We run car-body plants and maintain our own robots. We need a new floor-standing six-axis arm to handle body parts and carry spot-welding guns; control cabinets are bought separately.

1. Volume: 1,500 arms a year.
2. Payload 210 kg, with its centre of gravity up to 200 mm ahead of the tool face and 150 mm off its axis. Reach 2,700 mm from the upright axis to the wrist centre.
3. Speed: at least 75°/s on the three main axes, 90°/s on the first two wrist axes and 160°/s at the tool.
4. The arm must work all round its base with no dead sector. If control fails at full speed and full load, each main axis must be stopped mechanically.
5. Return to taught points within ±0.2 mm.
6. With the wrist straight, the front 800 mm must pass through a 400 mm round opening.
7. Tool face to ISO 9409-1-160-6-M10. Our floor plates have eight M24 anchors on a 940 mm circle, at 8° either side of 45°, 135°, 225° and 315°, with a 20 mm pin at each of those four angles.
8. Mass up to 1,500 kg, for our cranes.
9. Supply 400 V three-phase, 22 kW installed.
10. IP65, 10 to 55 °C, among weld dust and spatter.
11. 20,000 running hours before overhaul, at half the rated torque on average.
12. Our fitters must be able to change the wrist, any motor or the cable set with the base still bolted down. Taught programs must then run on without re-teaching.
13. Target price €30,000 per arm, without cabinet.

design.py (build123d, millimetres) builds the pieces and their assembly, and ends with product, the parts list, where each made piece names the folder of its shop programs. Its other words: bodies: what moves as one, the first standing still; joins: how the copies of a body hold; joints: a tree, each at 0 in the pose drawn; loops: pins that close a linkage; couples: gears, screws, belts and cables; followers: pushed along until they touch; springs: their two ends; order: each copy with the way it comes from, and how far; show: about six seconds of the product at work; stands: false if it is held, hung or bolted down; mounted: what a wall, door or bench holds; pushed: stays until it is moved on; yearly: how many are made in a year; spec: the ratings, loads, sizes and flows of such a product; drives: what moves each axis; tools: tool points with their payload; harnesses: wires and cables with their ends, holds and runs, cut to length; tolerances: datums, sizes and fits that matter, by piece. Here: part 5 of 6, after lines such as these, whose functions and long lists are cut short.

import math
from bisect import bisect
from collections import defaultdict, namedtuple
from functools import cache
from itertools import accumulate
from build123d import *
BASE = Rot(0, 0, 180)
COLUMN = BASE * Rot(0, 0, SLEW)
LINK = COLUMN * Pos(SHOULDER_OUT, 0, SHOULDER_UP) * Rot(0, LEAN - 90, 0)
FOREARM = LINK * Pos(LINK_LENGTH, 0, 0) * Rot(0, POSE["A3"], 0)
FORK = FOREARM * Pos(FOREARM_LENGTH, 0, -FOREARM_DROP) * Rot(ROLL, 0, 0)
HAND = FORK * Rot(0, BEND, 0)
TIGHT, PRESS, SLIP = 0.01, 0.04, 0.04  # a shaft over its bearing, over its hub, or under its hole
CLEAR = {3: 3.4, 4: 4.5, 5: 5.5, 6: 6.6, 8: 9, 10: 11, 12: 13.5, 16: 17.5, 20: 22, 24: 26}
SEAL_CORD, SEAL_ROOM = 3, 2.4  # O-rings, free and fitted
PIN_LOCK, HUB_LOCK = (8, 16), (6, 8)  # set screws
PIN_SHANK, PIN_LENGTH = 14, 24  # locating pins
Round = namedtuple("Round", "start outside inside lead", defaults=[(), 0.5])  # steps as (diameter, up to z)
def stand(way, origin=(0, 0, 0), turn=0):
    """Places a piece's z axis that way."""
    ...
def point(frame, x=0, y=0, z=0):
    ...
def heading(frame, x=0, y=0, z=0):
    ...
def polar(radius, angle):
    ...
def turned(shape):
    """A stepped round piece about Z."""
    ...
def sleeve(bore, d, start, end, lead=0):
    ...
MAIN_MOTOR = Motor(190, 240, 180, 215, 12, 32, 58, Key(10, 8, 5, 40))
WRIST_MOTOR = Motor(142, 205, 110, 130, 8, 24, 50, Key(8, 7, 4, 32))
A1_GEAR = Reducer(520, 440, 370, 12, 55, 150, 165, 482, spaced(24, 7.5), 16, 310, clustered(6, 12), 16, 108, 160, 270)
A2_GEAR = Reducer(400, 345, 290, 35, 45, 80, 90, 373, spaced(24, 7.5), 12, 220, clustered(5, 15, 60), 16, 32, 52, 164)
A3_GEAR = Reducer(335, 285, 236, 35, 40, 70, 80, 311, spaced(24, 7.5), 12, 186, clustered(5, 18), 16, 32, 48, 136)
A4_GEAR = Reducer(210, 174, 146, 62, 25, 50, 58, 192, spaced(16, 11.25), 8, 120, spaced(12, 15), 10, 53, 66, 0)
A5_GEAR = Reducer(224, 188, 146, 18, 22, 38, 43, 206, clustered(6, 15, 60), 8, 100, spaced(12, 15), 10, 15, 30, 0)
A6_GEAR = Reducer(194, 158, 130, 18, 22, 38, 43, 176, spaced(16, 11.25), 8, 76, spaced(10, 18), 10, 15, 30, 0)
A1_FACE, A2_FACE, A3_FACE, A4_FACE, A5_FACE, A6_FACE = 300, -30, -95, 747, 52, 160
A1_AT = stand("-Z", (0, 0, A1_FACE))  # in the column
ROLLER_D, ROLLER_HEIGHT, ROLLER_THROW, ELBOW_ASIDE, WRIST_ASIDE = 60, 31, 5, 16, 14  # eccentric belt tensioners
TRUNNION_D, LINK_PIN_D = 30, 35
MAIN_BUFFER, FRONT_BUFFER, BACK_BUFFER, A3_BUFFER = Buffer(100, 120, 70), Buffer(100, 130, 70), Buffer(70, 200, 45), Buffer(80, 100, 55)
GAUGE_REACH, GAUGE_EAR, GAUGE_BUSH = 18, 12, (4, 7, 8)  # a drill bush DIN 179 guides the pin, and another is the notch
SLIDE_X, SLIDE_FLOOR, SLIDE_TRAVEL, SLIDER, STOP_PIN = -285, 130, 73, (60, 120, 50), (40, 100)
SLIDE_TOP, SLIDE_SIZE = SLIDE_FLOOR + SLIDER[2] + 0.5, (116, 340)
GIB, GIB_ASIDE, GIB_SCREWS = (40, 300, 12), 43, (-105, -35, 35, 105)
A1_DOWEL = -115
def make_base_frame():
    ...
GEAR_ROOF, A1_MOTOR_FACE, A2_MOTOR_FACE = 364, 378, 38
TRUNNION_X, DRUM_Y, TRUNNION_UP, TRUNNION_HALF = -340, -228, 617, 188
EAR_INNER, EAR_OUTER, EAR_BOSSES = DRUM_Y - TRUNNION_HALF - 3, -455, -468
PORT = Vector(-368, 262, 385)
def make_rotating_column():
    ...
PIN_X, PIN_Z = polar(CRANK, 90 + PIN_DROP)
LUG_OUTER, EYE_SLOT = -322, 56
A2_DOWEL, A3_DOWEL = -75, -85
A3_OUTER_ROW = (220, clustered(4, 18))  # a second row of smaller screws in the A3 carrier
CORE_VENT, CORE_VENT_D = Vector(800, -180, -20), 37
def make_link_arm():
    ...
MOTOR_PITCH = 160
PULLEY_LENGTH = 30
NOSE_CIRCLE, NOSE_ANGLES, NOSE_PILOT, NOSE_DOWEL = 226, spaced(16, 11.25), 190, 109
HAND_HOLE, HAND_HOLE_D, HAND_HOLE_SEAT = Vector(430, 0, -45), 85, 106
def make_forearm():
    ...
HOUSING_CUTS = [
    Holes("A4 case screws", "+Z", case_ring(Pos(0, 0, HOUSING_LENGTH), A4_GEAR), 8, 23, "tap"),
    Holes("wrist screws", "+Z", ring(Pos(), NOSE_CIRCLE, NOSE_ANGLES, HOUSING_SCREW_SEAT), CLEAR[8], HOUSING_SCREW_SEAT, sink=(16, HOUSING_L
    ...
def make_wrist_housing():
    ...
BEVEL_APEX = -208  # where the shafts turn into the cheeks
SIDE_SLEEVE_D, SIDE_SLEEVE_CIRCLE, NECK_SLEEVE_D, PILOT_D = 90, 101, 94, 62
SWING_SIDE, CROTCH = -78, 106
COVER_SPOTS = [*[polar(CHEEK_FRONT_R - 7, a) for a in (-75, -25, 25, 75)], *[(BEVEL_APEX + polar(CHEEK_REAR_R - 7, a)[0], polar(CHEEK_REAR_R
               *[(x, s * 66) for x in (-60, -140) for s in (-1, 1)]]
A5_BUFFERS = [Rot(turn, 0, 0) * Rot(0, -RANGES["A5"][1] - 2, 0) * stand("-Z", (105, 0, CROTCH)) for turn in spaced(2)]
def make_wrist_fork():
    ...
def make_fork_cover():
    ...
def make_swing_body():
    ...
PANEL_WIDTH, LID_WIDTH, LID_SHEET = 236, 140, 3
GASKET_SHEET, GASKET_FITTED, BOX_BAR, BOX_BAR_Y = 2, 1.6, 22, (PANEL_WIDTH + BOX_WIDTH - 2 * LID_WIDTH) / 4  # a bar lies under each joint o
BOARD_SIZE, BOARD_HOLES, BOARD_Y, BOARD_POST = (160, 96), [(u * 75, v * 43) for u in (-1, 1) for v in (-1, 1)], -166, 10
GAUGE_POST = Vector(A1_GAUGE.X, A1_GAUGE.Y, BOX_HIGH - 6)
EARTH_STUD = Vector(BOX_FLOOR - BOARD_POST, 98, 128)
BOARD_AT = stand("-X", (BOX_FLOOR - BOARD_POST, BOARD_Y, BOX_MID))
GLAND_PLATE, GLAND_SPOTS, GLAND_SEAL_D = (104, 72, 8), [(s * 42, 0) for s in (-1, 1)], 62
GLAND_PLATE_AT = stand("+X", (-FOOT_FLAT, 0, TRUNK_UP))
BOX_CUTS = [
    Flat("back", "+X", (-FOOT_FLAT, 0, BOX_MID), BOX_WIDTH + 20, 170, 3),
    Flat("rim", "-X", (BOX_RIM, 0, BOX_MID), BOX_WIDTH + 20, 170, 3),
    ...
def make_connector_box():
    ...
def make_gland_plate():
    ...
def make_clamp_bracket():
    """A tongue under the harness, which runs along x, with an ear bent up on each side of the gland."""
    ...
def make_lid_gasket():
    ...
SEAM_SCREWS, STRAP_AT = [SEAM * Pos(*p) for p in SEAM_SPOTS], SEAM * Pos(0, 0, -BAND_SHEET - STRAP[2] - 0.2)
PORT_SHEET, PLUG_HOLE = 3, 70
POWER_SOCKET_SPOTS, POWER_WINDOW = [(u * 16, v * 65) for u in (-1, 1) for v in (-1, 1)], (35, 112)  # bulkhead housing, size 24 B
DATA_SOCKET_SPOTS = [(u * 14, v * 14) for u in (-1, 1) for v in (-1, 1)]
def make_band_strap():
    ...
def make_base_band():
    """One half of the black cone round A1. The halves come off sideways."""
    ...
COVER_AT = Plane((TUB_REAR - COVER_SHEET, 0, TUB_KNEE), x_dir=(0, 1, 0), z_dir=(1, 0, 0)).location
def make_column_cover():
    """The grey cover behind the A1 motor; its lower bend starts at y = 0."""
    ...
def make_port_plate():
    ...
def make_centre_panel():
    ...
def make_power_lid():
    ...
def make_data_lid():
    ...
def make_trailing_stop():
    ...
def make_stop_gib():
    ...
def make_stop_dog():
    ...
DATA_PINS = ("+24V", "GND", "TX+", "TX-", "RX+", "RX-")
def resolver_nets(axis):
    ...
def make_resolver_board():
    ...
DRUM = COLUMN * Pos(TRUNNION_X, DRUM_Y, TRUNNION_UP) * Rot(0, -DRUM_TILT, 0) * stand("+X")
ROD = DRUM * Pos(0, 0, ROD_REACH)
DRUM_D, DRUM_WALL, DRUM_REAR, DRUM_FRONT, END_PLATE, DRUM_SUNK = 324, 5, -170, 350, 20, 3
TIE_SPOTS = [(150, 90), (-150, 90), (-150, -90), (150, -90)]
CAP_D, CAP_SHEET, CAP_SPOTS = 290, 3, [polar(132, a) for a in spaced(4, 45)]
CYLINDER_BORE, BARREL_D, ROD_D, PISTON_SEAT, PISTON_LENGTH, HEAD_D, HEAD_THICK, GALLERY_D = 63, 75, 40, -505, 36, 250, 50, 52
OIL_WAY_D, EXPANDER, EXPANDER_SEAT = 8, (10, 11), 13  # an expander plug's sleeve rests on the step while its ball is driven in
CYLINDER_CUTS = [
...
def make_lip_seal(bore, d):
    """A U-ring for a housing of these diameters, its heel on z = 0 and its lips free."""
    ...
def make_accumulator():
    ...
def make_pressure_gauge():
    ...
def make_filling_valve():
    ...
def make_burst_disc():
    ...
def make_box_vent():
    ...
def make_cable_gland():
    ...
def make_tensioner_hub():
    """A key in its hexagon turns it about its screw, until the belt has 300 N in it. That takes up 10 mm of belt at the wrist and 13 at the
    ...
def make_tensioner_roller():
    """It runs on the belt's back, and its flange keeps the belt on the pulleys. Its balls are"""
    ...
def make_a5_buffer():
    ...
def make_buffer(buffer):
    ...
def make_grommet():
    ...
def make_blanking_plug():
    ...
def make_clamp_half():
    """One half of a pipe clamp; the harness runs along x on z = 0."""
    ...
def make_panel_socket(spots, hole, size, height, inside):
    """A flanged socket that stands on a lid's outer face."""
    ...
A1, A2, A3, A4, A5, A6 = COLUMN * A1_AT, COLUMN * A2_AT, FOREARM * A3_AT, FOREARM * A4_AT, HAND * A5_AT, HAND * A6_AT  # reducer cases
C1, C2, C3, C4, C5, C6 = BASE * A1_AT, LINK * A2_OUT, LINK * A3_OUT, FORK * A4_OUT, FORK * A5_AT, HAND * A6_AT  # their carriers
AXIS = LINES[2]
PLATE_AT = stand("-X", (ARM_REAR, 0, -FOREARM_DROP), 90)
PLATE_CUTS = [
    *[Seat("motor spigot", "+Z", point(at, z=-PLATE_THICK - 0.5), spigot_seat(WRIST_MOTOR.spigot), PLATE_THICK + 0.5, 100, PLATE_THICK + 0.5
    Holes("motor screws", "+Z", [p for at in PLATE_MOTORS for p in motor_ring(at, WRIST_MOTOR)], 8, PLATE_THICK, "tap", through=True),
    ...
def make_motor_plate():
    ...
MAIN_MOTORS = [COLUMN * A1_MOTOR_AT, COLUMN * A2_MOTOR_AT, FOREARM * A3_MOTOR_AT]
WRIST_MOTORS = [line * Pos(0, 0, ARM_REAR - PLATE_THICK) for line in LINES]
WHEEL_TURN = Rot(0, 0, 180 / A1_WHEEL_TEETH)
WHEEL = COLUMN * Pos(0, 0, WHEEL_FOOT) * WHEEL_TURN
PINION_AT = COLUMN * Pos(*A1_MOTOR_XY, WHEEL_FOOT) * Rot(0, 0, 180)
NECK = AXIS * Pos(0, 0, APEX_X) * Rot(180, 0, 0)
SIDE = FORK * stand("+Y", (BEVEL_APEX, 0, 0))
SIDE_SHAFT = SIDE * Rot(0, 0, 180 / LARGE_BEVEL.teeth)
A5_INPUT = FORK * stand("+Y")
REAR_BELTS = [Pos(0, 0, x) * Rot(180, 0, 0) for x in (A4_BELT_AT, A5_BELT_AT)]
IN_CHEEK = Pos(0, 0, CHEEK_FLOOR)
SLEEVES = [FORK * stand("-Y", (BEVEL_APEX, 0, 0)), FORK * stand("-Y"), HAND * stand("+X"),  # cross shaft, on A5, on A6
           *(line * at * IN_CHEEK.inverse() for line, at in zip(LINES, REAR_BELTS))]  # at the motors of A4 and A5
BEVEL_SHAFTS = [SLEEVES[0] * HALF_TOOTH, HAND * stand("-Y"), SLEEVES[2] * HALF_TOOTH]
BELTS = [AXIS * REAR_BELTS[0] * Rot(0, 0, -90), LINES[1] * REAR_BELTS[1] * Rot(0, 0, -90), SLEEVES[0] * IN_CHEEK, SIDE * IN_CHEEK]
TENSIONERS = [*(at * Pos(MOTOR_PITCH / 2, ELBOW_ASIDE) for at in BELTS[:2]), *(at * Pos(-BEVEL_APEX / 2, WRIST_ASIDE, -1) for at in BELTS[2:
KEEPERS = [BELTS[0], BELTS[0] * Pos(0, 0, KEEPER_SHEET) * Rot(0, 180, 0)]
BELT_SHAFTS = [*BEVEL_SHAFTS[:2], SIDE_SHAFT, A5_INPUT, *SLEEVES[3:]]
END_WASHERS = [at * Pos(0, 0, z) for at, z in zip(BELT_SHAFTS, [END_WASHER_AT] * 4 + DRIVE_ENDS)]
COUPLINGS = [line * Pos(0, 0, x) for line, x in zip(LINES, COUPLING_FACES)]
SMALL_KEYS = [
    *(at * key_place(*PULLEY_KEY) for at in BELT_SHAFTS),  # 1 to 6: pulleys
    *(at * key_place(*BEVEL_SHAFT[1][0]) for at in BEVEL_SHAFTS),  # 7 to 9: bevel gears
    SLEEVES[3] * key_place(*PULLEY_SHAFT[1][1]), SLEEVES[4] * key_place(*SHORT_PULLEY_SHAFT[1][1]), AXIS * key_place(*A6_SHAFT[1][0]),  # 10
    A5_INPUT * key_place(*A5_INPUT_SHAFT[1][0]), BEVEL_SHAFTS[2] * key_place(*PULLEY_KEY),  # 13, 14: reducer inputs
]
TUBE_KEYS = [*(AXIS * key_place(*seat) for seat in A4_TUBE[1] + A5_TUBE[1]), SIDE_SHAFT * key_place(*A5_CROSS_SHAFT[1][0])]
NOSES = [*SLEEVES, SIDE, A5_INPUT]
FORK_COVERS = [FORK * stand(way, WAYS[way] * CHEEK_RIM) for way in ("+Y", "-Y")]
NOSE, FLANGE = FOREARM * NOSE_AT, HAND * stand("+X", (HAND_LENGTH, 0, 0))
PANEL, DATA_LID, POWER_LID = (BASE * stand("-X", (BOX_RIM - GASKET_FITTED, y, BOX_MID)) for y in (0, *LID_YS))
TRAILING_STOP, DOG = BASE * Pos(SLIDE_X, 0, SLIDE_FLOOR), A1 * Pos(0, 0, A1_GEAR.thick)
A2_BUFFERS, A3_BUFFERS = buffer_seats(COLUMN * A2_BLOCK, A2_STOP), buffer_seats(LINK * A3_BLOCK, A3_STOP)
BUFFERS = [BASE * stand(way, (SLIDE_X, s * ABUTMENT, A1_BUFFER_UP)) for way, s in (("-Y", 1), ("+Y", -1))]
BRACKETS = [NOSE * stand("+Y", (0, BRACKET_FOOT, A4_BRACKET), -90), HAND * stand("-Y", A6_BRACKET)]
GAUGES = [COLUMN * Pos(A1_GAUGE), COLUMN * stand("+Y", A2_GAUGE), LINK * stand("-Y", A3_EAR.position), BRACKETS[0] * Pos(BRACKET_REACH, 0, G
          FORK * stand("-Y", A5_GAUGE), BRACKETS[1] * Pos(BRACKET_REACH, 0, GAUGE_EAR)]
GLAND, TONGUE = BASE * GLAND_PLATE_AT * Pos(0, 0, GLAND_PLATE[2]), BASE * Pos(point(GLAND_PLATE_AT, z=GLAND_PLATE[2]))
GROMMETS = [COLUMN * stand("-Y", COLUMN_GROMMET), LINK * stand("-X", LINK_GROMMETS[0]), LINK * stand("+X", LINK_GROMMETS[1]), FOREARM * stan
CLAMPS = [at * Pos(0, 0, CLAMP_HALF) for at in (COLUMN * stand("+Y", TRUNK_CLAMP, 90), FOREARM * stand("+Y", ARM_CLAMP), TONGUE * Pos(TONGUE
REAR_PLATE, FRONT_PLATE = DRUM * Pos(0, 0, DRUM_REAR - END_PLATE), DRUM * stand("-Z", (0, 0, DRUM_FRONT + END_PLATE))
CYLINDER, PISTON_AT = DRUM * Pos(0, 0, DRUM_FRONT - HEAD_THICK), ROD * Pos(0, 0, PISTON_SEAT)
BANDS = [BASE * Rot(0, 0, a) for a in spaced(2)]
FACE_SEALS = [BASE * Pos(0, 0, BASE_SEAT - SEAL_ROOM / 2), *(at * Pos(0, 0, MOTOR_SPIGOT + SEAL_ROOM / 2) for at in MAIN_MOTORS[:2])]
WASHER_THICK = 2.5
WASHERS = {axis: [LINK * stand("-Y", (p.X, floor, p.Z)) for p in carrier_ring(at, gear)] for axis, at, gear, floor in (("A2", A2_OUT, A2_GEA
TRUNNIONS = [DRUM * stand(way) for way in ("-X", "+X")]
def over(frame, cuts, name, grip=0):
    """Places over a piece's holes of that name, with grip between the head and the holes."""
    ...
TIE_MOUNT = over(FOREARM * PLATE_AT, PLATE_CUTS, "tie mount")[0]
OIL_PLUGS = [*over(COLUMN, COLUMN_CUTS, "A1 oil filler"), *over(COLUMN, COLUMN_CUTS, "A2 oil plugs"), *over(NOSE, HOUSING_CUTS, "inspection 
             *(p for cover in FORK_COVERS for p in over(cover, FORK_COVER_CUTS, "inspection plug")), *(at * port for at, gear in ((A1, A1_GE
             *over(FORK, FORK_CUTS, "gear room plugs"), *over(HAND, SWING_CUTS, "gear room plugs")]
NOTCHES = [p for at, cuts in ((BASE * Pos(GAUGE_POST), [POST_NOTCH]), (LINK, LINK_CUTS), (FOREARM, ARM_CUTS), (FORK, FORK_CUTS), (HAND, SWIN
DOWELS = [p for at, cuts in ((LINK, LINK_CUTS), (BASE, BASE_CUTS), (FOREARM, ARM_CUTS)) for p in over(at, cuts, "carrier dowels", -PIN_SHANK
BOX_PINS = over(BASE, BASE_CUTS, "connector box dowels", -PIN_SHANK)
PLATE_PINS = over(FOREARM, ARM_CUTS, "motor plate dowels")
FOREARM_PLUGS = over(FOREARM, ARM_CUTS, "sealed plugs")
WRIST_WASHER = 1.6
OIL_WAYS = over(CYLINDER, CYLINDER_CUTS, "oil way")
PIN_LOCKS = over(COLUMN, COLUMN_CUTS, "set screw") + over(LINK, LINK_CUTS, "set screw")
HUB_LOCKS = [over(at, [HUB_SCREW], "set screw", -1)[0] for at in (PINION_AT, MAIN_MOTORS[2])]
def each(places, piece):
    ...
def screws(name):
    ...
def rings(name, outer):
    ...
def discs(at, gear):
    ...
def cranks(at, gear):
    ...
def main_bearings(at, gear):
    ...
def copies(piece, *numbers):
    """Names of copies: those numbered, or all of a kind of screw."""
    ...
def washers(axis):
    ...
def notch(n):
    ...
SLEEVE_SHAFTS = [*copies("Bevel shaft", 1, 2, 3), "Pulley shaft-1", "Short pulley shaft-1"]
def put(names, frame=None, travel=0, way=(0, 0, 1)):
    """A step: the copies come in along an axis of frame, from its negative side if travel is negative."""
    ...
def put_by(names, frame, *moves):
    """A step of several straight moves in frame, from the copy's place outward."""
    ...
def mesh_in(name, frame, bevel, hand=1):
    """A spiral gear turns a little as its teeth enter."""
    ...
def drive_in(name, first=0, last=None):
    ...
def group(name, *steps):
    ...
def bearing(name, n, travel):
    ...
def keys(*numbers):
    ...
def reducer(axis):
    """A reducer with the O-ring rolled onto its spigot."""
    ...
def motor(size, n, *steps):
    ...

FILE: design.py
def cartridge(n):
    """A short shaft in its sleeve; those of the wrist have a seal and carry a bevel gear."""
    at, gear = SLEEVES[n - 1], ("Small bevel gear-1", "Centre bevel gear-1", "Small bevel gear-2", None, None)[n - 1]
    return group(f"cartridge {n}", put(f"Bearing sleeve-{n}"), bearing("6302", len(NOSES) + n, -20), *[put(f"Sleeve seal-{n}", at, 30)] * bool(gear),
                 put(SLEEVE_SHAFTS[n - 1], at, 100), bearing("6302", n, 100), *keys((1, 2, 14, 5, 6)[n - 1]),
                 *([put(f"Small shim-{n}", at, -40), *keys(6 + n), put(gear, at, -40)] if gear else keys(6 + n)))


def tensioner(n, travel):
    return put([f"Tensioner hub-{n}", f"Tensioner roller-{n}"], TENSIONERS[n - 1], travel)


def fit_pulley(n, travel, *more):
    return [*(put(name, BELT_SHAFTS[n - 1], travel) for name in (f"Pulley-{n}", *more, f"End washer-{n}")), drive_in("End screw", n - 1, n)]


def belt_stage(n):
    return [*fit_pulley(2 * n - 1, 40), *fit_pulley(2 * n, 40), put(f"Wrist belt-{n}", BELTS[1 + n], 40), tensioner(2 + n, 40), drive_in("Tensioner screw", n, n + 1)]


def fit_gauge(n):
    at = GAUGES[n - 1]
    return [group(f"gauge {n}", put(f"Gauge cartridge-{n}"), *(put(f"Gauge {part}-{n}", at, 45) for part in ("spring", "pin", "bush"))), put(f"@gauge {n}", at, 20)]


def fit_notch(n):
    return put(notch(n), NOTCHES[n - 1], 12)


def fit_bracket(k):
    return [put(f"Gauge bracket-{k + 1}", BRACKETS[k], 20), drive_in("Bracket screw", 2 * k, 2 * k + 2), *fit_gauge(4 + 2 * k)]


def screw_in(piece, places, *numbers):
    return [put(f"{piece}-{n}", places[n - 1], 20) for n in numbers]

WRIST_STEPS = [  # sleeves and covers go on with flange sealant; both bevel rooms are half filled with fluid gear grease through their plugs
    *(cartridge(n) for n in (1, 2, 3)), reducer("A4"), reducer("A5"), reducer("A6"),
    group("hand", put("Swing body-1"), fit_notch(5), bearing("61911", 1, -30), put("Swing seal-1", A5, -20),
          put("@cartridge 3", A6, 160), drive_in("Sleeve screw", 8, 12), put("@A6 reducer", A6, 60), drive_in("A6 case screw"),
          put("Tool flange-1", A6, 20), drive_in("A6 carrier screw"), put("@A5 reducer", A5, 80), drive_in("A5 case screw"), *screw_in("Oil plug", OIL_PLUGS, 11, 12), *fit_bracket(1)),
    group("small neck gear", put("Small neck gear-1"), put("Neck shim-1", NECK, 20)), group("neck sleeve", put("Neck sleeve-1"), put("Outer neck seal-1", NECK, 30)),
    group("neck", put("Large neck gear-1"), bearing("61904", 1, -70), *(put(name, NECK, -70) for name in ("Bore circlip-1", "Inner neck seal-1", "Neck needle bearing-1", "@small neck gear")),
          put("Neck shim-2", NECK, 40), put("Tail ring-1", NECK, 40), put("Large shim-1", NECK, 80), bearing("61909", 1, 80), put("@neck sleeve", NECK, 80), bearing("61909", 2, 30),
          put("Large shim-3", NECK, 20), put("Hub circlip-1", NECK, 20)),
    group("side gear", put("Large bevel gear-1"), group("cross shaft", put("A5 cross shaft-1"), put("Tube key-3", TUBE_KEYS[2], 10)), put("@cross shaft", SIDE, 40),
          put("Large shim-2", SIDE, 100), bearing("61909", 3, 100), put("Side sleeve-1", SIDE, 100), put("Sleeve seal-4", SIDE, 60), bearing("6302", 6, 50), *keys(3)),
    group("A5 input", put("A5 input shaft-1"), bearing("6302", 7, 50), put("Pilot bush-1", A5_INPUT, 60), put("Pilot circlip-1", A5_INPUT, -70), put("Pilot seal-1", A5_INPUT, -70), *keys(4, 13)),
    group("fork", put("Wrist fork-1"), fit_notch(4), *(put(f"A5 buffer-{n}", FORK * at, 12) for n, at in enumerate(A5_BUFFERS, 1)),
          put("@neck", NECK, 90), mesh_in("@side gear", SIDE, LARGE_BEVEL), drive_in("Side sleeve screw"), mesh_in("@cartridge 1", SLEEVES[0], SMALL_BEVEL),
          put("@hand", FORK, 220, (1, 0, 0)), put("@A5 input", A5_INPUT, 100), drive_in("A5 carrier screw"), mesh_in("@cartridge 2", SLEEVES[1], SMALL_BEVEL, -1), drive_in("Sleeve screw", 0, 8),
          *belt_stage(1), *belt_stage(2), *screw_in("Oil plug", OIL_PLUGS, 10), *fit_gauge(5)),
    group("wrist", put("Wrist housing-1"), put("@A4 reducer", A4, 80), drive_in("A4 case screw"), put("@fork", A4, 30), drive_in("A4 carrier screw"), *screw_in("Oil plug", OIL_PLUGS, 4)),
]
FOREARM_STEPS = [  # the belts are tensioned in the open belt room, before the motor plate goes on
    group("drive shafts", put("A5 drive tube-1"), put("Needle bearing-1", AXIS, -150), put("Needle bearing-2", AXIS, 150), bearing("61806", 2, 60), put("A4 drive tube-1", AXIS, -920),
          bearing("61806", 3, -55), bearing("61806", 1, -50), put("A6 drive shaft-1", AXIS, 1000), put("Thrust bearing-1", AXIS, -30), *keys(12), put("Tube key-2", TUBE_KEYS[1], 10)),
    cartridge(4), cartridge(5),
    motor("Main", 3, put("A3 input shaft-1", MAIN_MOTORS[2], 60), put("Hub set screw-2", HUB_LOCKS[1], 12), put("Input key-1", MAIN_MOTORS[2], 12, (1, 0, 0))), reducer("A3"),
    group("shaft set", put("@drive shafts"), bearing("61910", 1, -110), put("Tube key-1", TUBE_KEYS[0], 10), put("A4 tube pulley-1", AXIS, -100)),
    group("forearm", put("Forearm-1"), *screw_in("Forearm plug", FOREARM_PLUGS, 1, 2, 3, 4, 5, 6), fit_notch(3), put("Carrier dowel-4", AXIS, 30),
          put("@shaft set", AXIS, -1100), put("@cartridge 4", AXIS, -200), put("@cartridge 5", AXIS, -200), drive_in("Sleeve screw", 12),
          *(put_by(f"Bearing keeper-{n}", KEEPERS[0], (slide, 0, 0), (0, 0, 150)) for n, slide in ((1, 9), (2, -9))), drive_in("Keeper screw"),
          *fit_pulley(5, 150, "Pulley spacer-1", "Shaft hub-1"), put("Elbow belt-1", AXIS, -150), tensioner(1, 150), drive_in("Tensioner screw", 0, 1),
          *fit_pulley(6, 150, "Shaft hub-2"), *(put(name, AXIS, -150) for name in ("Tensioner spacer-1", "A5 tube pulley-1", "Shaft hub-3", "Elbow belt-2")), tensioner(2, 150), drive_in("Long tensioner screw"),
          put("A3 input seal-1", A3, 60), put("@A3 reducer", A3, 110), drive_in("A3 case screw"), put("@Main motor 3", A3, -200), drive_in("A3 motor screw"),
          *screw_in("Oil plug", OIL_PLUGS, 8, 9), put("Hand hole cap-1", A3, -40), put("Clamp half-3", CLAMPS[1], 30)),
]
WRIST_FITTING = [  # no motor brakes the shafts yet: they are turned by hand until their splines enter, and a quarter turn of the fork bares the screws that it hides
    put("@wrist", AXIS, 280),
    *(put_by(f"Wrist {piece}-{n}", NOSE, (0, 0, 100), polar(150, a)) for n, a in enumerate(NOSE_ANGLES, 1) for piece in ("washer", "screw")), *fit_bracket(0),
    put(["Plate dowel-1", "Plate diamond pin-1"], AXIS, -30), put("Motor plate-1", AXIS, -150), drive_in("Motor plate screw"), put(copies("Belt plug", 1, 2), AXIS, -20), put("Tie mount-1", TIE_MOUNT, 20),
    *(motor("Wrist", n, put(f"Motor hub-{n}", AXIS, 50), put(f"Coupling spider-{n}", AXIS, 30)) for n in (1, 2, 3)), *(put(f"@Wrist motor {n}", AXIS, -90) for n in (1, 2, 3)), drive_in("Wrist motor screw"),
]
DRUM_STEPS = [
    group("drum shell", put("Drum tube-1"), put("Trunnion ring-1", DRUM, -220)),
    group("piston", put("Piston-1"), put("Piston seal-1", DRUM, 25), put("Piston O-ring-1", DRUM, 10), put("Piston rod-1", DRUM, 70), put("Rod nut-1", DRUM, -40)),
    group("front plate", put("Drum front plate-1"), put("Guide bush-1", DRUM, 30), put("Rod wiper-1", DRUM, 15)),
    group("cylinder", put("Cylinder head-1"), put("Cylinder barrel-1", DRUM, -20), *(put(f"Sealing plug-{n}", at, 20) for n, at in enumerate(OIL_WAYS, 1)), put("Rod seal-1", DRUM, 25),
          put("@piston", DRUM, -560), put("@front plate", DRUM, 160), drive_in("Cylinder screw"), put(["Filling valve-1", "Pressure gauge-1", "Burst disc-1"], DRUM, 40),
          put(copies("Accumulator", 1, 2, 3, 4), DRUM, -20), put("Rod eye-1", DRUM, 50), put("Eye bearing-1", TRUNNIONS[0], 60)),
    group("counterbalance", put("@cylinder"), put("@drum shell", DRUM, -540), put(copies("Tie rod", 1, 2, 3, 4), DRUM, -560), put("Drum rear plate-1", DRUM, -50),
          put(copies("Tie rod nut", 1, 2, 3, 4), DRUM, -30), put("Drum cap-1", DRUM, -30), drive_in("Drum cap screw"), *(put(f"Trunnion bearing-{n}", TRUNNIONS[n - 1], 30) for n in (1, 2))),
]
BOX_STEPS = [  # on the bench, where the gland stands upright and free to be closed and potted round the cable set
    group("gland", put("Gland plate-1"), put("Cable gland-1", GLAND, 15)), group("post", put("Gauge post-1"), fit_notch(1)),
    group("box", put("Connector box-1"), put("Box vent-1", GLAND, 15), put("@post", BASE, 20),
          put_by("Resolver board-1", PANEL, (0, 0, 30), (-BOARD_Y, 0, 0), (0, 0, 170)), drive_in("Board screw"), put("Earth stud-1", PANEL, 20),
          put("Gland O-ring-1", GLAND, 10), put("@gland", GLAND, 20), put("Clamp bracket-1", BASE, -70), drive_in("Gland plate screw"),
          put("Clamp half-5", GLAND, 40), put("Clamp half-6", BASE, 30), drive_in("Base clamp screw")),
]
ORDER = [  # the base is bolted in a turn-over stand, which leaves its underside open
    put("Base frame-1"), put("Cable tube-1", BASE, 60), put("Carrier dowel-3", BASE, 30), *screw_in("Buffer", BUFFERS, 1, 2),
    group("trailing stop", put("Trailing stop-1"), put("Stop pin-1", BASE, 60)), put("@trailing stop", BASE, 70), put(copies("Stop gib", 1, 2), BASE, 60), drive_in("Gib screw"),
    put("Face O-ring-1", BASE, 250), reducer("A1"), group("A1 gear unit", put("@A1 reducer"), put("Oil plug-7", OIL_PLUGS[6], 15), put("A1 centre gear-1", BASE, 20), drive_in("Centre gear screw")),
    group("column", put("Rotating column-1"), put("Cable tube seal-1", A1, 80), put("@A1 gear unit", A1, 70), drive_in("A1 case screw"), put("Stop dog-1", A1, 120), drive_in("Dog screw"),
          put("Front buffer-1", A2_BUFFERS[0], 20), put("Back buffer-1", A2_BUFFERS[1], 20), *fit_gauge(1), *fit_gauge(2), *screw_in("Oil plug", OIL_PLUGS, 1, 2, 3)),
    put("@column", BASE, 260), drive_in("A1 carrier screw"), put("Clamp half-1", BASE, 500),
    reducer("A2"), put("@A2 reducer", A2, 140), drive_in("A2 case screw"),
    motor("Main", 2), put("Face O-ring-3", A2, -20), put("@Main motor 2", A2, -330), drive_in("A2 motor screw"),
    group("link arm", put("Link arm-1"), put(copies("Carrier dowel", 1, 2), A2, -30), *screw_in("A3 buffer", A3_BUFFERS, 1, 2), fit_notch(2), *fit_gauge(3), put("Vent cap-1", A2, -20)),
    put("@link arm", A2, 30), put(washers("A2"), A2, 30), drive_in("A2 carrier screw"),
    *DRUM_STEPS, put_by("@counterbalance", DRUM, (0, 40, -20), (0, 600, -400)), put("Trunnion pin-1", TRUNNIONS[0], 70), put_by("Trunnion pin-2", COLUMN, (0, 70, 0), (0, 0, 200)), put("Link pin-1", A2, 180),
    *(put(f"Pin set screw-{n}", at, 80) for n, at in enumerate(PIN_LOCKS, 1)),
    motor("Main", 1, put("A1 pinion-1", MAIN_MOTORS[0], 60), put("Hub set screw-1", HUB_LOCKS[0], 12)), put("Face O-ring-2", BASE, 20), put("@Main motor 1", BASE, 500), drive_in("A1 motor screw"),
    *FOREARM_STEPS, put("@forearm", A3, -60), put(washers("A3"), A3, 30), drive_in("A3 carrier screw"), drive_in("A3 outer screw"),
    *WRIST_STEPS, *WRIST_FITTING,
    *(step for k, at in enumerate(FORK_COVERS) for step in (
        put(f"Fork cover-{k + 1}", at, 40), drive_in("Fork cover screw", k * len(COVER_SPOTS), (k + 1) * len(COVER_SPOTS)), put(f"Oil plug-{5 + k}", at, 20))),
    *BOX_STEPS, put(["Box dowel-1", "Box diamond pin-1"], PANEL, 20), put("@box", PANEL, 120), drive_in("Box screw"),
    *(put(f"Grommet-{n}", GROMMETS[n - 1], 30) for n in (1, 4, 5)), put_by("Grommet-2", LINK, (-50, 0, 0), (0, -200, 0)), put_by("Grommet-3", LINK, (50, 0, 0), (0, -200, 0)),
    put_by("Clamp half-2", COLUMN, (0, 25, 0), (0, 0, 500)), put_by(copies("Clamp screw", 1, 2), COLUMN, (0, 71, 0), (0, 0, 500)), put("Clamp half-4", CLAMPS[1], 30), drive_in("Clamp screw", 2, 4),
    put("Lid gasket-1", PANEL, 20), group("data lid", put("Data lid-1"), put("Data cable socket-1", PANEL, 20), drive_in("Socket screw", 0, 4)), put("@data lid", PANEL, 40),
    group("power lid", put("Power lid-1"), put("Motor cable socket-1", PANEL, 50), drive_in("Socket screw", 4)), put("@power lid", PANEL, 45),
    put("Centre panel-1", PANEL, 20), drive_in("Lid screw"), put("Blanking plug-2", PANEL, 20),
    *(step for n, at in enumerate(BANDS, 1) for step in (group(f"band {n}", put(f"Base band-{n}"), put(f"Band strap-{n}", at, 20, (1, 0, 0))), put(f"@band {n}", at, 450, (0, 1, 0)))),
    *(drive_in("Band screw", k, k + 1) for k in range(len(copies("Band screw")))),
    put("Column cover-1", COLUMN, -60, (1, 0, 0)), drive_in("Column cover screw"), put("Port plate-1", A2, -20), drive_in("Port plate screw"), put("Blanking plug-1", A2, -20),
]

# ---- Wiring
# The cabinet, with fuses, drives, brake supply and stop circuit, is left out.
# The set is finished, potted, clamped to the connector box and tested on the bench; its plugs in the box go on behind the gland.
# As the box goes on, the motor plugs are drawn through the base's window and up the cable tube; the split grommets close round the set afterwards.
# It is changed the same way on the anchored robot: four screws behind the centre panel free box, gland and base clamp together.
# All screens are bared in the gland's contact ring, which is then potted, and lie on the shells of the motor plugs. The resolvers' screens go on to the board.
# Drives, 3 x 400 V, through the motor cable socket: 19 A without end for A1 to A3, which is their stall current and gives the rated torques (55 A for half a second), and 8 A (18 A) for A4 to A6.
# Each phase is a thin screened core of its own. Laid with A1 at 0, all bear the 280 degrees a metre that A1 twists into the 665 mm under the column's clamp.
# Brakes, 24 V 1 A each: a pair to each motor's power plug. They close when the stop circuit takes the supply away.
# Resolver board, 24 V 0.5 A, and its RS-422 link: through the data cable socket. J1 to J6 serve the resolver and temperature sensor of each motor, by four twisted pairs.
MOTOR_ENDS = {axis: (f"{size} motor housing-{n}", at, motor) for axis, (size, n, at, motor) in enumerate(
    [*(("Main", n, at, MAIN_MOTOR) for n, at in enumerate(MAIN_MOTORS, 1)), *(("Wrist", n, at, WRIST_MOTOR) for n, at in enumerate(WRIST_MOTORS, 1))], 1)}
POWER_CORES = {MAIN_MOTOR: (4, 5.3, 19), WRIST_MOTOR: (1, 3.8, 8)}  # mm2, diameter, lasting amps
MOTOR_PINS = {"U": "1", "V": "2", "PE": "3", "BRAKE+": "4", "BRAKE-": "5", "W": "6"}  # M23, 5 + PE: the third contact leads, and is bonded to the shell
# The socket's modules: contacts, amps, and place along its frame. Each motor has U, V, W and PE side by side; the last main contact is the frame's earth.
SOCKET_MODULES = {"main": (13, 40, -28), "wrist": (16, 16, 14), "brakes": (12, 10, 42)}
CORE_COLOURS = ("white", "brown", "green", "yellow", "grey", "pink", "blue", "red", "clear")


def course(frame, *spots):
    return [list(point(frame, *p)) for p in spots]


def hold(frame, at=(0, 0, 0), along=(0, 0, 1), **by):
    return {**by, "at": list(point(frame, *at)), "along": list(heading(frame, *along))}


def lid_end(lid_copy, socket, kind, frame, at, **more):
    return {"on": lid_copy, "drawn": socket, "by": kind, "at": list(point(frame, *at)), "out": list(heading(frame, z=-1)), **more}


def power_contacts(axis):
    """The modules that feed a motor, and how many of their contacts come before its four."""
    return "main" if MOTOR_ENDS[axis][2] == MAIN_MOTOR else "wrist", 4 * ((axis - 1) % 3)


def motor_cables(axis):
    size, d, amps = POWER_CORES[MOTOR_ENDS[axis][2]]
    module, before = power_contacts(axis)
    return [*({"kind": f"1x{size} PTFE screened robot cable", "d": d, "from": module, "to": f"power {axis}", "cores": [[f"{phase}{axis}", str(before + pin), MOTOR_PINS[phase], colour, amps]]}
              for pin, (phase, colour) in enumerate(zip("UVW", ("brown", "black", "grey")), 1)),
            {"kind": "2x0.5 PTFE robot cable", "d": 4.2, "from": "brakes", "to": f"power {axis}",
             "cores": [[f"BRAKE{axis}+", str(2 * axis - 1), MOTOR_PINS["BRAKE+"], "red", 1], [f"BRAKE{axis}-", str(2 * axis), MOTOR_PINS["BRAKE-"], "white", 1]]},
            {"kind": "4x2x0.25 screened robot cable", "d": 5.3, "from": f"J{axis}", "to": f"resolver {axis}",
             "cores": [[net, str(pin), str(pin), colour, 0.05] for pin, (net, colour) in enumerate(zip(resolver_nets(axis), CORE_COLOURS), 1)]}]


def tails(start, axis, lengths, *spots):
    return [{"via": [start, lengths[0], *spots, f"power {axis}"], "cover": "braid"}, [start, lengths[1], *spots, f"resolver {axis}"]]


HARNESSES = [
    {"name": "Cable set", "after": "@box",
     "ends": {**{name: lid_end("Power lid-1", "Motor cable socket-1", f"heavy-duty {contacts}", POWER_LID, (-17, along, -22), amps=amps, exit=list(heading(BASE, y=-1)), fitted_in_place=True)
                 for name, (contacts, amps, along) in SOCKET_MODULES.items()},
              "earth": {"on": "Earth stud-1", "by": "ring M6", "at": list(point(BASE, *EARTH_STUD - (2.5, 0, 0))), "out": list(heading(BASE, y=1))},
              **{f"J{axis}": {"board": "Resolver board-1", "ref": f"J{axis}", "keyed": "numbered sleeves", "fitted_in_place": True} for axis in MOTOR_ENDS},
              **{f"{kind} {axis}": {"on": copy, "by": plug, "at": list(point(at, *motor_socket(motor, side))), "out": list(heading(at, z=1)), "keyed": "numbered sleeves"}
                 for axis, (copy, at, motor) in MOTOR_ENDS.items() for kind, plug, side in (("power", "M23 6", 1), ("resolver", "M23 12", -1))}},
     "holds": {**{f"grommet {n}": hold(at, by=f"Grommet-{n}", after=f"Grommet-{n}") for n, at in enumerate(GROMMETS, 1)},
               "gland": hold(GLAND, (0, 0, 12), by="Cable gland-1"), "base clamp": hold(CLAMPS[2], along=(1, 0, 0), by="Clamp half-6"),
               "column clamp": hold(CLAMPS[0], along=(1, 0, 0), by="Clamp half-2", after="Clamp half-2"), "arm clamp": hold(CLAMPS[1], along=(1, 0, 0), by="Clamp half-4", after="Clamp half-4"),
               "elbow": hold(TIE_MOUNT, (0, 0, 19.5), (1, 0, 0), tie="Tie mount-1"),
               "supply": hold(BASE, (-545, 60, 80), (0, 1, 0)), "board": hold(BASE, (-545, -65, 75), (0, 1, 0)), "trough": hold(COLUMN, (95, 140, 560))},  # taped branches
     "runs": [*([name, 135, "supply"] for name in SOCKET_MODULES), {"via": ["supply", 155, "gland"], "cover": "ties"}, ["main", 176, "earth"], ["gland", 153, "board"],
              *(["board", length, f"J{axis}"] for axis, length in zip(MOTOR_ENDS, (165, 140, 125) * 2)),
              {"via": ["gland", 53, "base clamp", 1020, *course(BASE, (-180, 0, 32), (-45, 0, 62), (12, 0, 170)), "column clamp", 390, *course(COLUMN, (50, 74, 785)), "trough"], "cover": "spiral"},
              *tails("trough", 1, (620, 650), *course(COLUMN, (50, 200, 420), (-60, 238, 400), (-200, 238, 400), (-256, 190, 405))),
              *tails("trough", 2, (480, 500), *course(COLUMN, (160, 110, 480), (228, 82, 560), (221, 80, 660))),
              {"via": ["trough", 470, *course(COLUMN, (160, 170, 430), (285, 110, 410)), "grommet 1", 740, *course(COLUMN, (315, -130, 410), (290, -255, 455), (295, -312, 575)), "grommet 2",
                       920, "grommet 3", 950, *course(LINK, (1200, -305, -20), (1270, -330, -150), (1278, -250, -278)), "grommet 4", 257, "grommet 5",
                       370, *course(FOREARM, (170, 204, 90), (85, 160, 128)), "arm clamp"], "cover": "conduit 29"},
              *tails("arm clamp", 3, (275, 255)), *tails("arm clamp", 4, (265, 300)), {"via": ["arm clamp", 240, "elbow"], "cover": "braid"},
              *tails("elbow", 5, (275, 320)), *tails("arm clamp", 6, (340, 370))],
     "wires": [["PE", "main.13", "earth.1", "4 mm2 green-yellow"],
               *(["PE", f"{module}.{before + 4}", f"power {axis}.{MOTOR_PINS['PE']}", f"{POWER_CORES[motor][0]} mm2 PTFE green-yellow"]
                 for axis, (_, _, motor) in MOTOR_ENDS.items() for module, before in [power_contacts(axis)])],
     "cables": [cable for axis in MOTOR_ENDS for cable in motor_cables(axis)]},
    {"name": "Data lead", "after": "@box",
     "ends": {"socket": lid_end("Data lid-1", "Data cable socket-1", "M23 12", DATA_LID, (0, 0, -8)), "J7": {"board": "Resolver board-1", "ref": "J7"}},
     "runs": [{"via": ["socket", 165, "J7"], "cover": "twisted"}],
     "wires": [[net, f"socket.{pin}", f"J7.{pin}", f"AWG24 {colour}", 0.5 if pin < 3 else 0.05] for pin, (net, colour) in enumerate(zip(DATA_PINS, ("red", "black", *CORE_COLOURS)), 1)]},
]

if __name__ == "__main__":
    assembly = Compound(children=[
        BASE * make_base_frame(),  # Base frame-1
        *each(BANDS, make_base_band()),  # Base band
        *each([at * STRAP_AT for at in BANDS[::-1]], make_band_strap()),  # Band strap
        BASE * make_cable_tube(),  # Cable tube-1
        TRAILING_STOP * make_trailing_stop(),  # Trailing stop-1
        TRAILING_STOP * turned(Round(0.5, [(STOP_PIN[0] + PRESS, STOP_PIN[1] + 0.5)], lead=1.5)),  # Stop pin-1
        *each([BASE * Pos(SLIDE_X + s * GIB_ASIDE, 0, SLIDE_TOP) for s in (-1, 1)], make_stop_gib()),  # Stop gib
        DOG * make_stop_dog(),  # Stop dog-1
        GLAND * make_cable_gland(),  # Cable gland-1
        BASE * GLAND_PLATE_AT * make_gland_plate(),  # Gland plate-1
        BASE * GLAND_PLATE_AT * Pos(0, 0, -SEAL_ROOM / 2) * make_o_ring(GLAND_SEAL_D - SEAL_CORD),  # Gland O-ring-1
        TONGUE * make_clamp_bracket(),  # Clamp bracket-1
        over(BASE, BOX_CUTS, "vent")[0] * make_box_vent(),  # Box vent-1
        BASE * make_connector_box(),  # Connector box-1
        PANEL * Pos(0, 0, -GASKET_FITTED) * make_lid_gasket(),  # Lid gasket-1
        PANEL * make_centre_panel(),  # Centre panel-1
        POWER_LID * make_power_lid(),  # Power lid-1
        DATA_LID * make_data_lid(),  # Data lid-1
        BASE * BOARD_AT * make_resolver_board(),  # Resolver board-1
        BASE * Pos(GAUGE_POST) * make_gauge_post(),  # Gauge post-1
        BASE * stand("-X", EARTH_STUD) * make_earth_stud(),  # Earth stud-1
        POWER_LID * Pos(0, 0, LID_SHEET) * make_panel_socket(POWER_SOCKET_SPOTS, CLEAR[4], (34, 110), 29, 40),  # Motor cable socket-1
        DATA_LID * Pos(0, 0, LID_SHEET) * make_panel_socket(DATA_SOCKET_SPOTS, 4, (24, 24), 26, 8),  # Data cable socket-1
        COLUMN * make_rotating_column(),  # Rotating column-1
        COLUMN * COVER_AT * make_column_cover(),  # Column cover-1
        COLUMN * stand("+Y", PORT) * make_port_plate(),  # Port plate-1
        *each([COLUMN * stand("+Y", PORT) * Pos(0, 0, PORT_SHEET), PANEL * Pos(0, 0, LID_SHEET)], make_blanking_plug()),  # Blanking plug
        WHEEL * make_a1_centre_gear(),  # A1 centre gear-1
        PINION_AT * make_a1_pinion(),  # A1 pinion-1
        DRUM * make_drum_tube(),  # Drum tube-1
        DRUM * make_trunnion_ring(),  # Trunnion ring-1
        REAR_PLATE * make_drum_rear_plate(),  # Drum rear plate-1
        FRONT_PLATE * make_drum_front_plate(),  # Drum front plate-1
        REAR_PLATE * Pos(0, 0, -CAP_SHEET) * make_drum_cap(),  # Drum cap-1
        *each([DRUM * Pos(*p) for p in TIE_SPOTS], make_tie_rod()),  # Tie rod
        *each(over(REAR_PLATE, REAR_PLATE_CUTS, "tie rods"), make_nut(16)),  # Tie rod nut
        DRUM * Pos(0, 0, DRUM_FRONT + END_PLATE) * make_guide_bush(),  # Guide bush-1
        ROD * make_piston_rod(),  # Piston rod-1
        PISTON_AT * make_piston(),  # Piston-1
        PISTON_AT * stand("-Z", (0, 0, PISTON.start)) * make_nut(24),  # Rod nut-1
        CYLINDER * make_cylinder_barrel(),  # Cylinder barrel-1
        CYLINDER * make_cylinder_head(),  # Cylinder head-1
        *each(over(CYLINDER, CYLINDER_CUTS, "accumulators"), make_accumulator()),  # Accumulator
        over(CYLINDER, CYLINDER_CUTS, "pressure gauge")[0] * make_pressure_gauge(),  # Pressure gauge-1
        over(CYLINDER, CYLINDER_CUTS, "filling valve")[0] * make_filling_valve(),  # Filling valve-1
        over(CYLINDER, CYLINDER_CUTS, "burst disc")[0] * make_burst_disc(),  # Burst disc-1
        *each(OIL_WAYS, turned(Round(-EXPANDER_SEAT, [(EXPANDER[0] + PRESS, EXPANDER[1] - EXPANDER_SEAT)], lead=0))),  # Sealing plug
        CYLINDER * stand("-Z", (0, 0, ROD_GROOVE.end)) * make_lip_seal(ROD_D, ROD_GROOVE.d),  # Rod seal-1
        PISTON_AT * Pos(0, 0, PISTON_GROOVE.start) * make_lip_seal(PISTON_GROOVE.d, CYLINDER_BORE),  # Piston seal-1
        PISTON_AT * Pos(0, 0, -2) * make_o_ring(24 + SEAL_ROOM),  # Piston O-ring-1
        DRUM * Pos(0, 0, DRUM_FRONT + END_PLATE) * sleeve(ROD_D - 1, 50.2, 5, 12, 0.5),  # Rod wiper-1
        ROD * Rot(0, -90, 0) * make_rod_eye(),  # Rod eye-1
        ROD * Rot(0, -90, 0) * sleeve(LINK_PIN_D, EYE_BEARING[1] + 2 * TIGHT, -EYE_BEARING[2] / 2, EYE_BEARING[2] / 2, 0.4),  # Eye bearing-1
        *each([at * Pos(0, 0, TRUNNION_HALF) for at in TRUNNIONS], sleeve(TRUNNION_D, TRUNNION_BEARING[1] + PRESS, -TRUNNION_BEARING[2], 0, 0.4)),  # Trunnion bearing
        *each([at * Pos(0, 0, DRUM_Y - EAR_OUTER - 5) for at in TRUNNIONS], make_trunnion_pin()),  # Trunnion pin
        LINK * stand("-Y", (PIN_X, LUG_OUTER + 10, PIN_Z)) * make_link_pin(),  # Link pin-1
        LINK * make_link_arm(),  # Link arm-1
        LINK * stand("+Y", CORE_VENT) * turned(Round(-7, [(CORE_VENT_D + 0.3, 0)], lead=1)),  # Vent cap-1
        FOREARM * make_forearm(),  # Forearm-1
        FOREARM * PLATE_AT * make_motor_plate(),  # Motor plate-1
        TIE_MOUNT * make_tie_mount(),  # Tie mount-1
        MAIN_MOTORS[2] * make_a3_input_shaft(),  # A3 input shaft-1
        AXIS * make_a4_drive_tube(),  # A4 drive tube-1
        AXIS * make_a5_drive_tube(),  # A5 drive tube-1
        AXIS * make_a6_drive_shaft(),  # A6 drive shaft-1
        SLEEVES[3] * make_pulley_shaft(),  # Pulley shaft-1
        SLEEVES[4] * make_short_pulley_shaft(),  # Short pulley shaft-1
        SLEEVES[3] * sleeve(20, 24, END_WASHER_AT, DRIVE_ENDS[0] - COUPLING_HUB),  # Pulley spacer-1
        *each(END_WASHERS, sleeve(CLEAR[6], 22, 0, END_WASHER)),  # End washer
        *each([at * IN_CHEEK for at in BELT_SHAFTS], make_pulley()),  # Pulley
        AXIS * REAR_BELTS[0] * make_a4_tube_pulley(),  # A4 tube pulley-1
        AXIS * REAR_BELTS[1] * make_a5_tube_pulley(),  # A5 tube pulley-1
        *each(BELTS[:2], make_belt(MOTOR_PITCH, ELBOW_ASIDE)),  # Elbow belt
        *each(BELTS[2:], make_belt(-BEVEL_APEX, WRIST_ASIDE)),  # Wrist belt
        *each(COUPLINGS, make_motor_hub()),  # Motor hub
        *each(COUPLINGS, make_coupling_spider()),  # Coupling spider
        *each(COUPLINGS, make_shaft_hub()),  # Shaft hub
        COUPLINGS[2] * Pos(0, 0, COUPLING_HUB) * sleeve(THRUST_BEARING[0] + SLIP, THRUST_BEARING[1], 0, THRUST_BEARING[2]),  # Thrust bearing-1
        *each(over(FOREARM * PLATE_AT, PLATE_CUTS, "belt plugs"), make_set_screw(16, 10)),  # Belt plug
        *each(TENSIONERS, make_tensioner_hub()),  # Tensioner hub
        *each(TENSIONERS, make_tensioner_roller()),  # Tensioner roller

        *each(KEEPERS, make_bearing_keeper()),  # Bearing keeper
        TENSIONERS[1] * Pos(-ROLLER_THROW, 0) * sleeve(8.4, 30, -PULLEY_LENGTH, 0, 0.5),  # Tensioner spacer-1
        *each(FOREARM_PLUGS, make_set_screw(12, 10)),  # Forearm plug
        FOREARM * stand("+Y", HAND_HOLE) * Pos(0, 0, HAND_HOLE_SEAT) * turned(Round(0, [(HAND_HOLE_D + 0.4, 12)], lead=1)),  # Hand hole cap-1
        *each([FORK * at for at in A5_BUFFERS], make_a5_buffer()),  # A5 buffer
        *each(FACE_SEALS, make_o_ring(MAIN_MOTOR.spigot - SEAL_CORD)),  # Face O-ring
        *each(WASHERS["A2"] + WASHERS["A3"], sleeve(17, 28, 0, WASHER_THICK)),  # Carrier washer
        *each(over(NOSE, HOUSING_CUTS, "wrist screws"), sleeve(8.4, 15, 0, WRIST_WASHER)),  # Wrist washer
        *each(PIN_LOCKS, make_set_screw(*PIN_LOCK)),  # Pin set screw
        *each(HUB_LOCKS, make_set_screw(*HUB_LOCK)),  # Hub set screw
        NOSE * make_wrist_housing(),  # Wrist housing-1
        FORK * make_wrist_fork(),  # Wrist fork-1
        *each(FORK_COVERS, make_fork_cover()),  # Fork cover
        HAND * make_swing_body(),  # Swing body-1
        FLANGE * make_tool_flange(),  # Tool flange-1
        NECK * make_neck_sleeve(),  # Neck sleeve-1
        SIDE * make_side_sleeve(),  # Side sleeve-1
        *each(SLEEVES, make_bearing_sleeve()),  # Bearing sleeve
        A5_INPUT * make_pilot_bush(),  # Pilot bush-1
        NECK * make_large_neck_gear(),  # Large neck gear-1
        SIDE_SHAFT * make_large_bevel_gear(),  # Large bevel gear-1
        NECK * make_small_neck_gear(),  # Small neck gear-1
        *each(BEVEL_SHAFTS[::2], make_small_bevel_gear()),  # Small bevel gear
        BEVEL_SHAFTS[1] * make_small_bevel_gear(-1),  # Centre bevel gear-1
        *each([NECK, SIDE, NECK * Pos(0, 0, NECK_BEARING_END - LARGE_BEVEL.hub_start)], make_shim("Large shim", LARGE_BEVEL.hub_start)),  # Large shim
        *each([NECK * Pos(0, 0, z) for z in (TAIL_BEARING_AT - SHIM, TAIL_BEARING_END)], make_shim("Neck shim", 0)),  # Neck shim
        NECK * Pos(0, 0, NECK_NEEDLES_AT) * make_needle_bearing(*NECK_NEEDLES, TIGHT),  # Neck needle bearing-1
        NECK * make_circlip("Bore circlip", TAIL_BEARING_AT),  # Bore circlip-1
        NECK * make_circlip("Tail ring", TAIL_BEARING_END + SHIM),  # Tail ring-1
        NECK * make_circlip("Hub circlip", NECK_BEARING_END + SHIM),  # Hub circlip-1
        A5_INPUT * make_circlip("Pilot circlip", NOSE_BEARING),  # Pilot circlip-1
        NECK * make_shaft_seal("Inner neck seal", TAIL_BEARING_AT - 10),  # Inner neck seal-1
        NECK * make_shaft_seal("Outer neck seal", NECK_SEAL_AT),  # Outer neck seal-1
        *each([*SLEEVES[:3], SIDE], make_shaft_seal("Sleeve seal", SLEEVE_SEAL_AT)),  # Sleeve seal
        A5_INPUT * make_shaft_seal("Pilot seal", PILOT_BUSH.start),  # Pilot seal-1
        HAND * stand("+Y") * make_shaft_seal("Swing seal", SWING_SIDE + 0.5),  # Swing seal-1
        *each(BEVEL_SHAFTS, make_shim("Small shim", SMALL_BEVEL.end)),  # Small shim
        *each(BEVEL_SHAFTS, make_bevel_shaft()),  # Bevel shaft
        SIDE_SHAFT * make_a5_cross_shaft(),  # A5 cross shaft-1
        A5_INPUT * make_a5_input_shaft(),  # A5 input shaft-1
        *each(MAIN_MOTORS, make_motor_housing(MAIN_MOTOR)),  # Main motor housing
        *each(MAIN_MOTORS, make_motor_stator(MAIN_MOTOR)),  # Main motor stator
        *each(MAIN_MOTORS, make_motor_rotor(MAIN_MOTOR)),  # Main motor rotor
        *each(MAIN_MOTORS, make_motor_brake(MAIN_MOTOR)),  # Main motor brake
        *each(MAIN_MOTORS, make_motor_resolver(MAIN_MOTOR)),  # Main motor resolver
        *each([at * key_place(*motor_key_seat(MAIN_MOTOR)) for at in MAIN_MOTORS], make_key(MAIN_MOTOR.key)),  # Main motor key
        *each(WRIST_MOTORS, make_motor_housing(WRIST_MOTOR)),  # Wrist motor housing
        *each(WRIST_MOTORS, make_motor_stator(WRIST_MOTOR)),  # Wrist motor stator
        *each(WRIST_MOTORS, make_motor_rotor(WRIST_MOTOR)),  # Wrist motor rotor
        *each(WRIST_MOTORS, make_motor_brake(WRIST_MOTOR)),  # Wrist motor brake
        *each(WRIST_MOTORS, make_motor_resolver(WRIST_MOTOR)),  # Wrist motor resolver
        *each([at * key_place(*motor_key_seat(WRIST_MOTOR)) for at in WRIST_MOTORS], make_key(WRIST_MOTOR.key)),  # Wrist motor key
        A1 * make_reducer_case(A1_GEAR),  # A1 reducer case-1
        C1 * make_reducer_carrier(A1_GEAR, through=A1_GEAR.bore, dowel=A1_DOWEL),  # A1 reducer carrier-1
        COLUMN * WHEEL_TURN * A1_AT * make_reducer_input(A1_GEAR, -18),  # A1 reducer input-1
        *discs(C1, A1_GEAR),  # A1 reducer disc
        *cranks(C1, A1_GEAR),  # A1 reducer crankshaft
        *main_bearings(A1, A1_GEAR),  # A1 main bearing
        A1 * make_reducer_seal(A1_GEAR),  # A1 output seal-1
        A1 * Pos(0, 0, SEAL_AT) * make_o_ring(A1_GEAR.body - 0.6 * SEAL_CORD),  # A1 O-ring-1
        A2 * make_reducer_case(A2_GEAR),  # A2 reducer case-1
        C2 * make_reducer_carrier(A2_GEAR, dowel=A2_DOWEL),  # A2 reducer carrier-1
        A2 * Rot(0, 0, 180) * make_reducer_input(A2_GEAR, -48, MAIN_MOTOR.key),  # A2 reducer input-1
        *discs(C2, A2_GEAR),  # A2 reducer disc
        *cranks(C2, A2_GEAR),  # A2 reducer crankshaft
        *main_bearings(A2, A2_GEAR),  # A2 main bearing
        A2 * make_reducer_seal(A2_GEAR),  # A2 output seal-1
        A2 * Pos(0, 0, SEAL_AT) * make_o_ring(A2_GEAR.body - 0.6 * SEAL_CORD),  # A2 O-ring-1
        A3 * make_reducer_case(A3_GEAR),  # A3 reducer case-1
        C3 * make_reducer_carrier(A3_GEAR, dowel=A3_DOWEL, outer_row=A3_OUTER_ROW),  # A3 reducer carrier-1
        A3 * Rot(0, 0, 180) * make_reducer_input(A3_GEAR, -34, INPUT_KEY),  # A3 reducer input-1
        *discs(C3, A3_GEAR),  # A3 reducer disc
        *cranks(C3, A3_GEAR),  # A3 reducer crankshaft
        *main_bearings(A3, A3_GEAR),  # A3 main bearing
        A3 * make_reducer_seal(A3_GEAR),  # A3 output seal-1
        A3 * Pos(0, 0, SEAL_AT) * make_o_ring(A3_GEAR.body - 0.6 * SEAL_CORD),  # A3 O-ring-1
        A4 * make_reducer_case(A4_GEAR),  # A4 reducer case-1
        C4 * make_reducer_carrier(A4_GEAR, through=56, pilot=NECK_SLEEVE_D + 2 * SLIP, recess=(84, 30), bolted_through=True),  # A4 reducer carrier-1
        A4 * make_reducer_input(A4_GEAR, -A4_GEAR.back, splines=A4_SPLINES),  # A4 reducer input-1
        *discs(C4, A4_GEAR),  # A4 reducer disc
        *main_bearings(A4, A4_GEAR),  # A4 main bearing
        A4 * make_reducer_seal(A4_GEAR),  # A4 output seal-1
        A4 * Pos(0, 0, SEAL_AT) * make_o_ring(A4_GEAR.body - 0.6 * SEAL_CORD),  # A4 O-ring-1
        A5 * make_reducer_case(A5_GEAR, shielded=True),  # A5 reducer case-1
        C5 * make_reducer_carrier(A5_GEAR, through=22, pilot=PILOT_D),  # A5 reducer carrier-1
        C5 * make_reducer_input(A5_GEAR, -16, SMALL_KEY, capped=True),  # A5 reducer input-1
        *discs(C5, A5_GEAR),  # A5 reducer disc
        *main_bearings(A5, A5_GEAR),  # A5 main bearing
        A5 * make_reducer_seal(A5_GEAR),  # A5 output seal-1
        A5 * Pos(0, 0, SEAL_AT) * make_o_ring(A5_GEAR.body - 0.6 * SEAL_CORD),  # A5 O-ring-1
        A6 * make_reducer_case(A6_GEAR),  # A6 reducer case-1
        C6 * make_reducer_carrier(A6_GEAR),  # A6 reducer carrier-1
        BEVEL_SHAFTS[2] * Pos(0, 0, A6_FACE) * make_reducer_input(A6_GEAR, -44, SMALL_KEY),  # A6 reducer input-1
        *discs(C6, A6_GEAR),  # A6 reducer disc
        *main_bearings(A6, A6_GEAR),  # A6 main bearing
        A6 * make_reducer_seal(A6_GEAR),  # A6 output seal-1
        A6 * Pos(0, 0, SEAL_AT) * make_o_ring(A6_GEAR.body - 0.6 * SEAL_CORD),  # A6 O-ring-1
        *rings("6302", False),  # Bearing 6302 inner
        *rings("6302", True),  # Bearing 6302 outer
        *rings("61904", False),  # Bearing 61904 inner
        *rings("61904", True),  # Bearing 61904 outer
        *rings("61806", False),  # Bearing 61806 inner
        *rings("61806", True),  # Bearing 61806 outer
        *rings("61909", False),  # Bearing 61909 inner
        *rings("61909", True),  # Bearing 61909 outer
        *rings("61910", False),  # Bearing 61910 inner
        *rings("61910", True),  # Bearing 61910 outer
        *rings("61911", False),  # Bearing 61911 inner
        *rings("61911", True),  # Bearing 61911 outer
        *each(over(AXIS, NEEDLE_SEATS, "needle bearing", -NEEDLES_DEPTH), make_needle_bearing(*NEEDLES, PRESS)),  # Needle bearing
        COLUMN * Pos(0, 0, GEAR_ROOF - 16) * sleeve(98, 120.3, 0, 12, 1),  # Cable tube seal-1
        A3 * Pos(0, 0, -46) * sleeve(A3_SEAL_BORE - 1.4, 62.2, 0, 7, 0.5),  # A3 input seal-1
        *each(SMALL_KEYS, make_key(SMALL_KEY)),  # Shaft key
        *each(TUBE_KEYS, make_key(TUBE_KEY)),  # Tube key
        MAIN_MOTORS[2] * key_place(*A3_INPUT_SHAFT[1][0]) * make_key(INPUT_KEY),  # Input key-1
        PLATE_PINS[0] * Pos(0, 0, -12) * turned(Round(0, [(8, 24)])),  # Plate dowel-1
        PLATE_PINS[1] * Pos(0, 0, -PIN_SHANK) * make_locating_pin(),  # Plate diamond pin-1
        *each(DOWELS, make_locating_pin()),  # Carrier dowel
        BOX_PINS[0] * make_locating_pin(diamond=False),  # Box dowel-1
        BOX_PINS[1] * make_locating_pin(),  # Box diamond pin-1
        *each(BUFFERS, make_buffer(MAIN_BUFFER)),  # Buffer
        A2_BUFFERS[0] * make_buffer(FRONT_BUFFER),  # Front buffer-1
        A2_BUFFERS[1] * make_buffer(BACK_BUFFER),  # Back buffer-1
        *each(A3_BUFFERS, make_buffer(A3_BUFFER)),  # A3 buffer
        *each(GAUGES, make_gauge_cartridge()),  # Gauge cartridge
        *each(GAUGES, make_gauge_pin()),  # Gauge pin
        *each([at * Pos(0, 0, GAUGE_FLOOR) for at in GAUGES], make_gauge_spring()),  # Gauge spring
        *each([at * Pos(0, 0, GAUGE_TOP) for at in GAUGES] + NOTCHES, sleeve(GAUGE_BUSH[0], GAUGE_BUSH[1] + 2 * TIGHT, -GAUGE_BUSH[2], 0)),  # Gauge bush
        *each(BRACKETS, make_gauge_bracket()),  # Gauge bracket
        *each(OIL_PLUGS, make_oil_plug()),  # Oil plug
        *each(GROMMETS, make_grommet()),  # Grommet
        *each([at * Rot(turn, 0, 0) for at in CLAMPS for turn in (180, 0)], make_clamp_half()),  # Clamp half
        *screws("A1 carrier screw"),  # A1 carrier screw
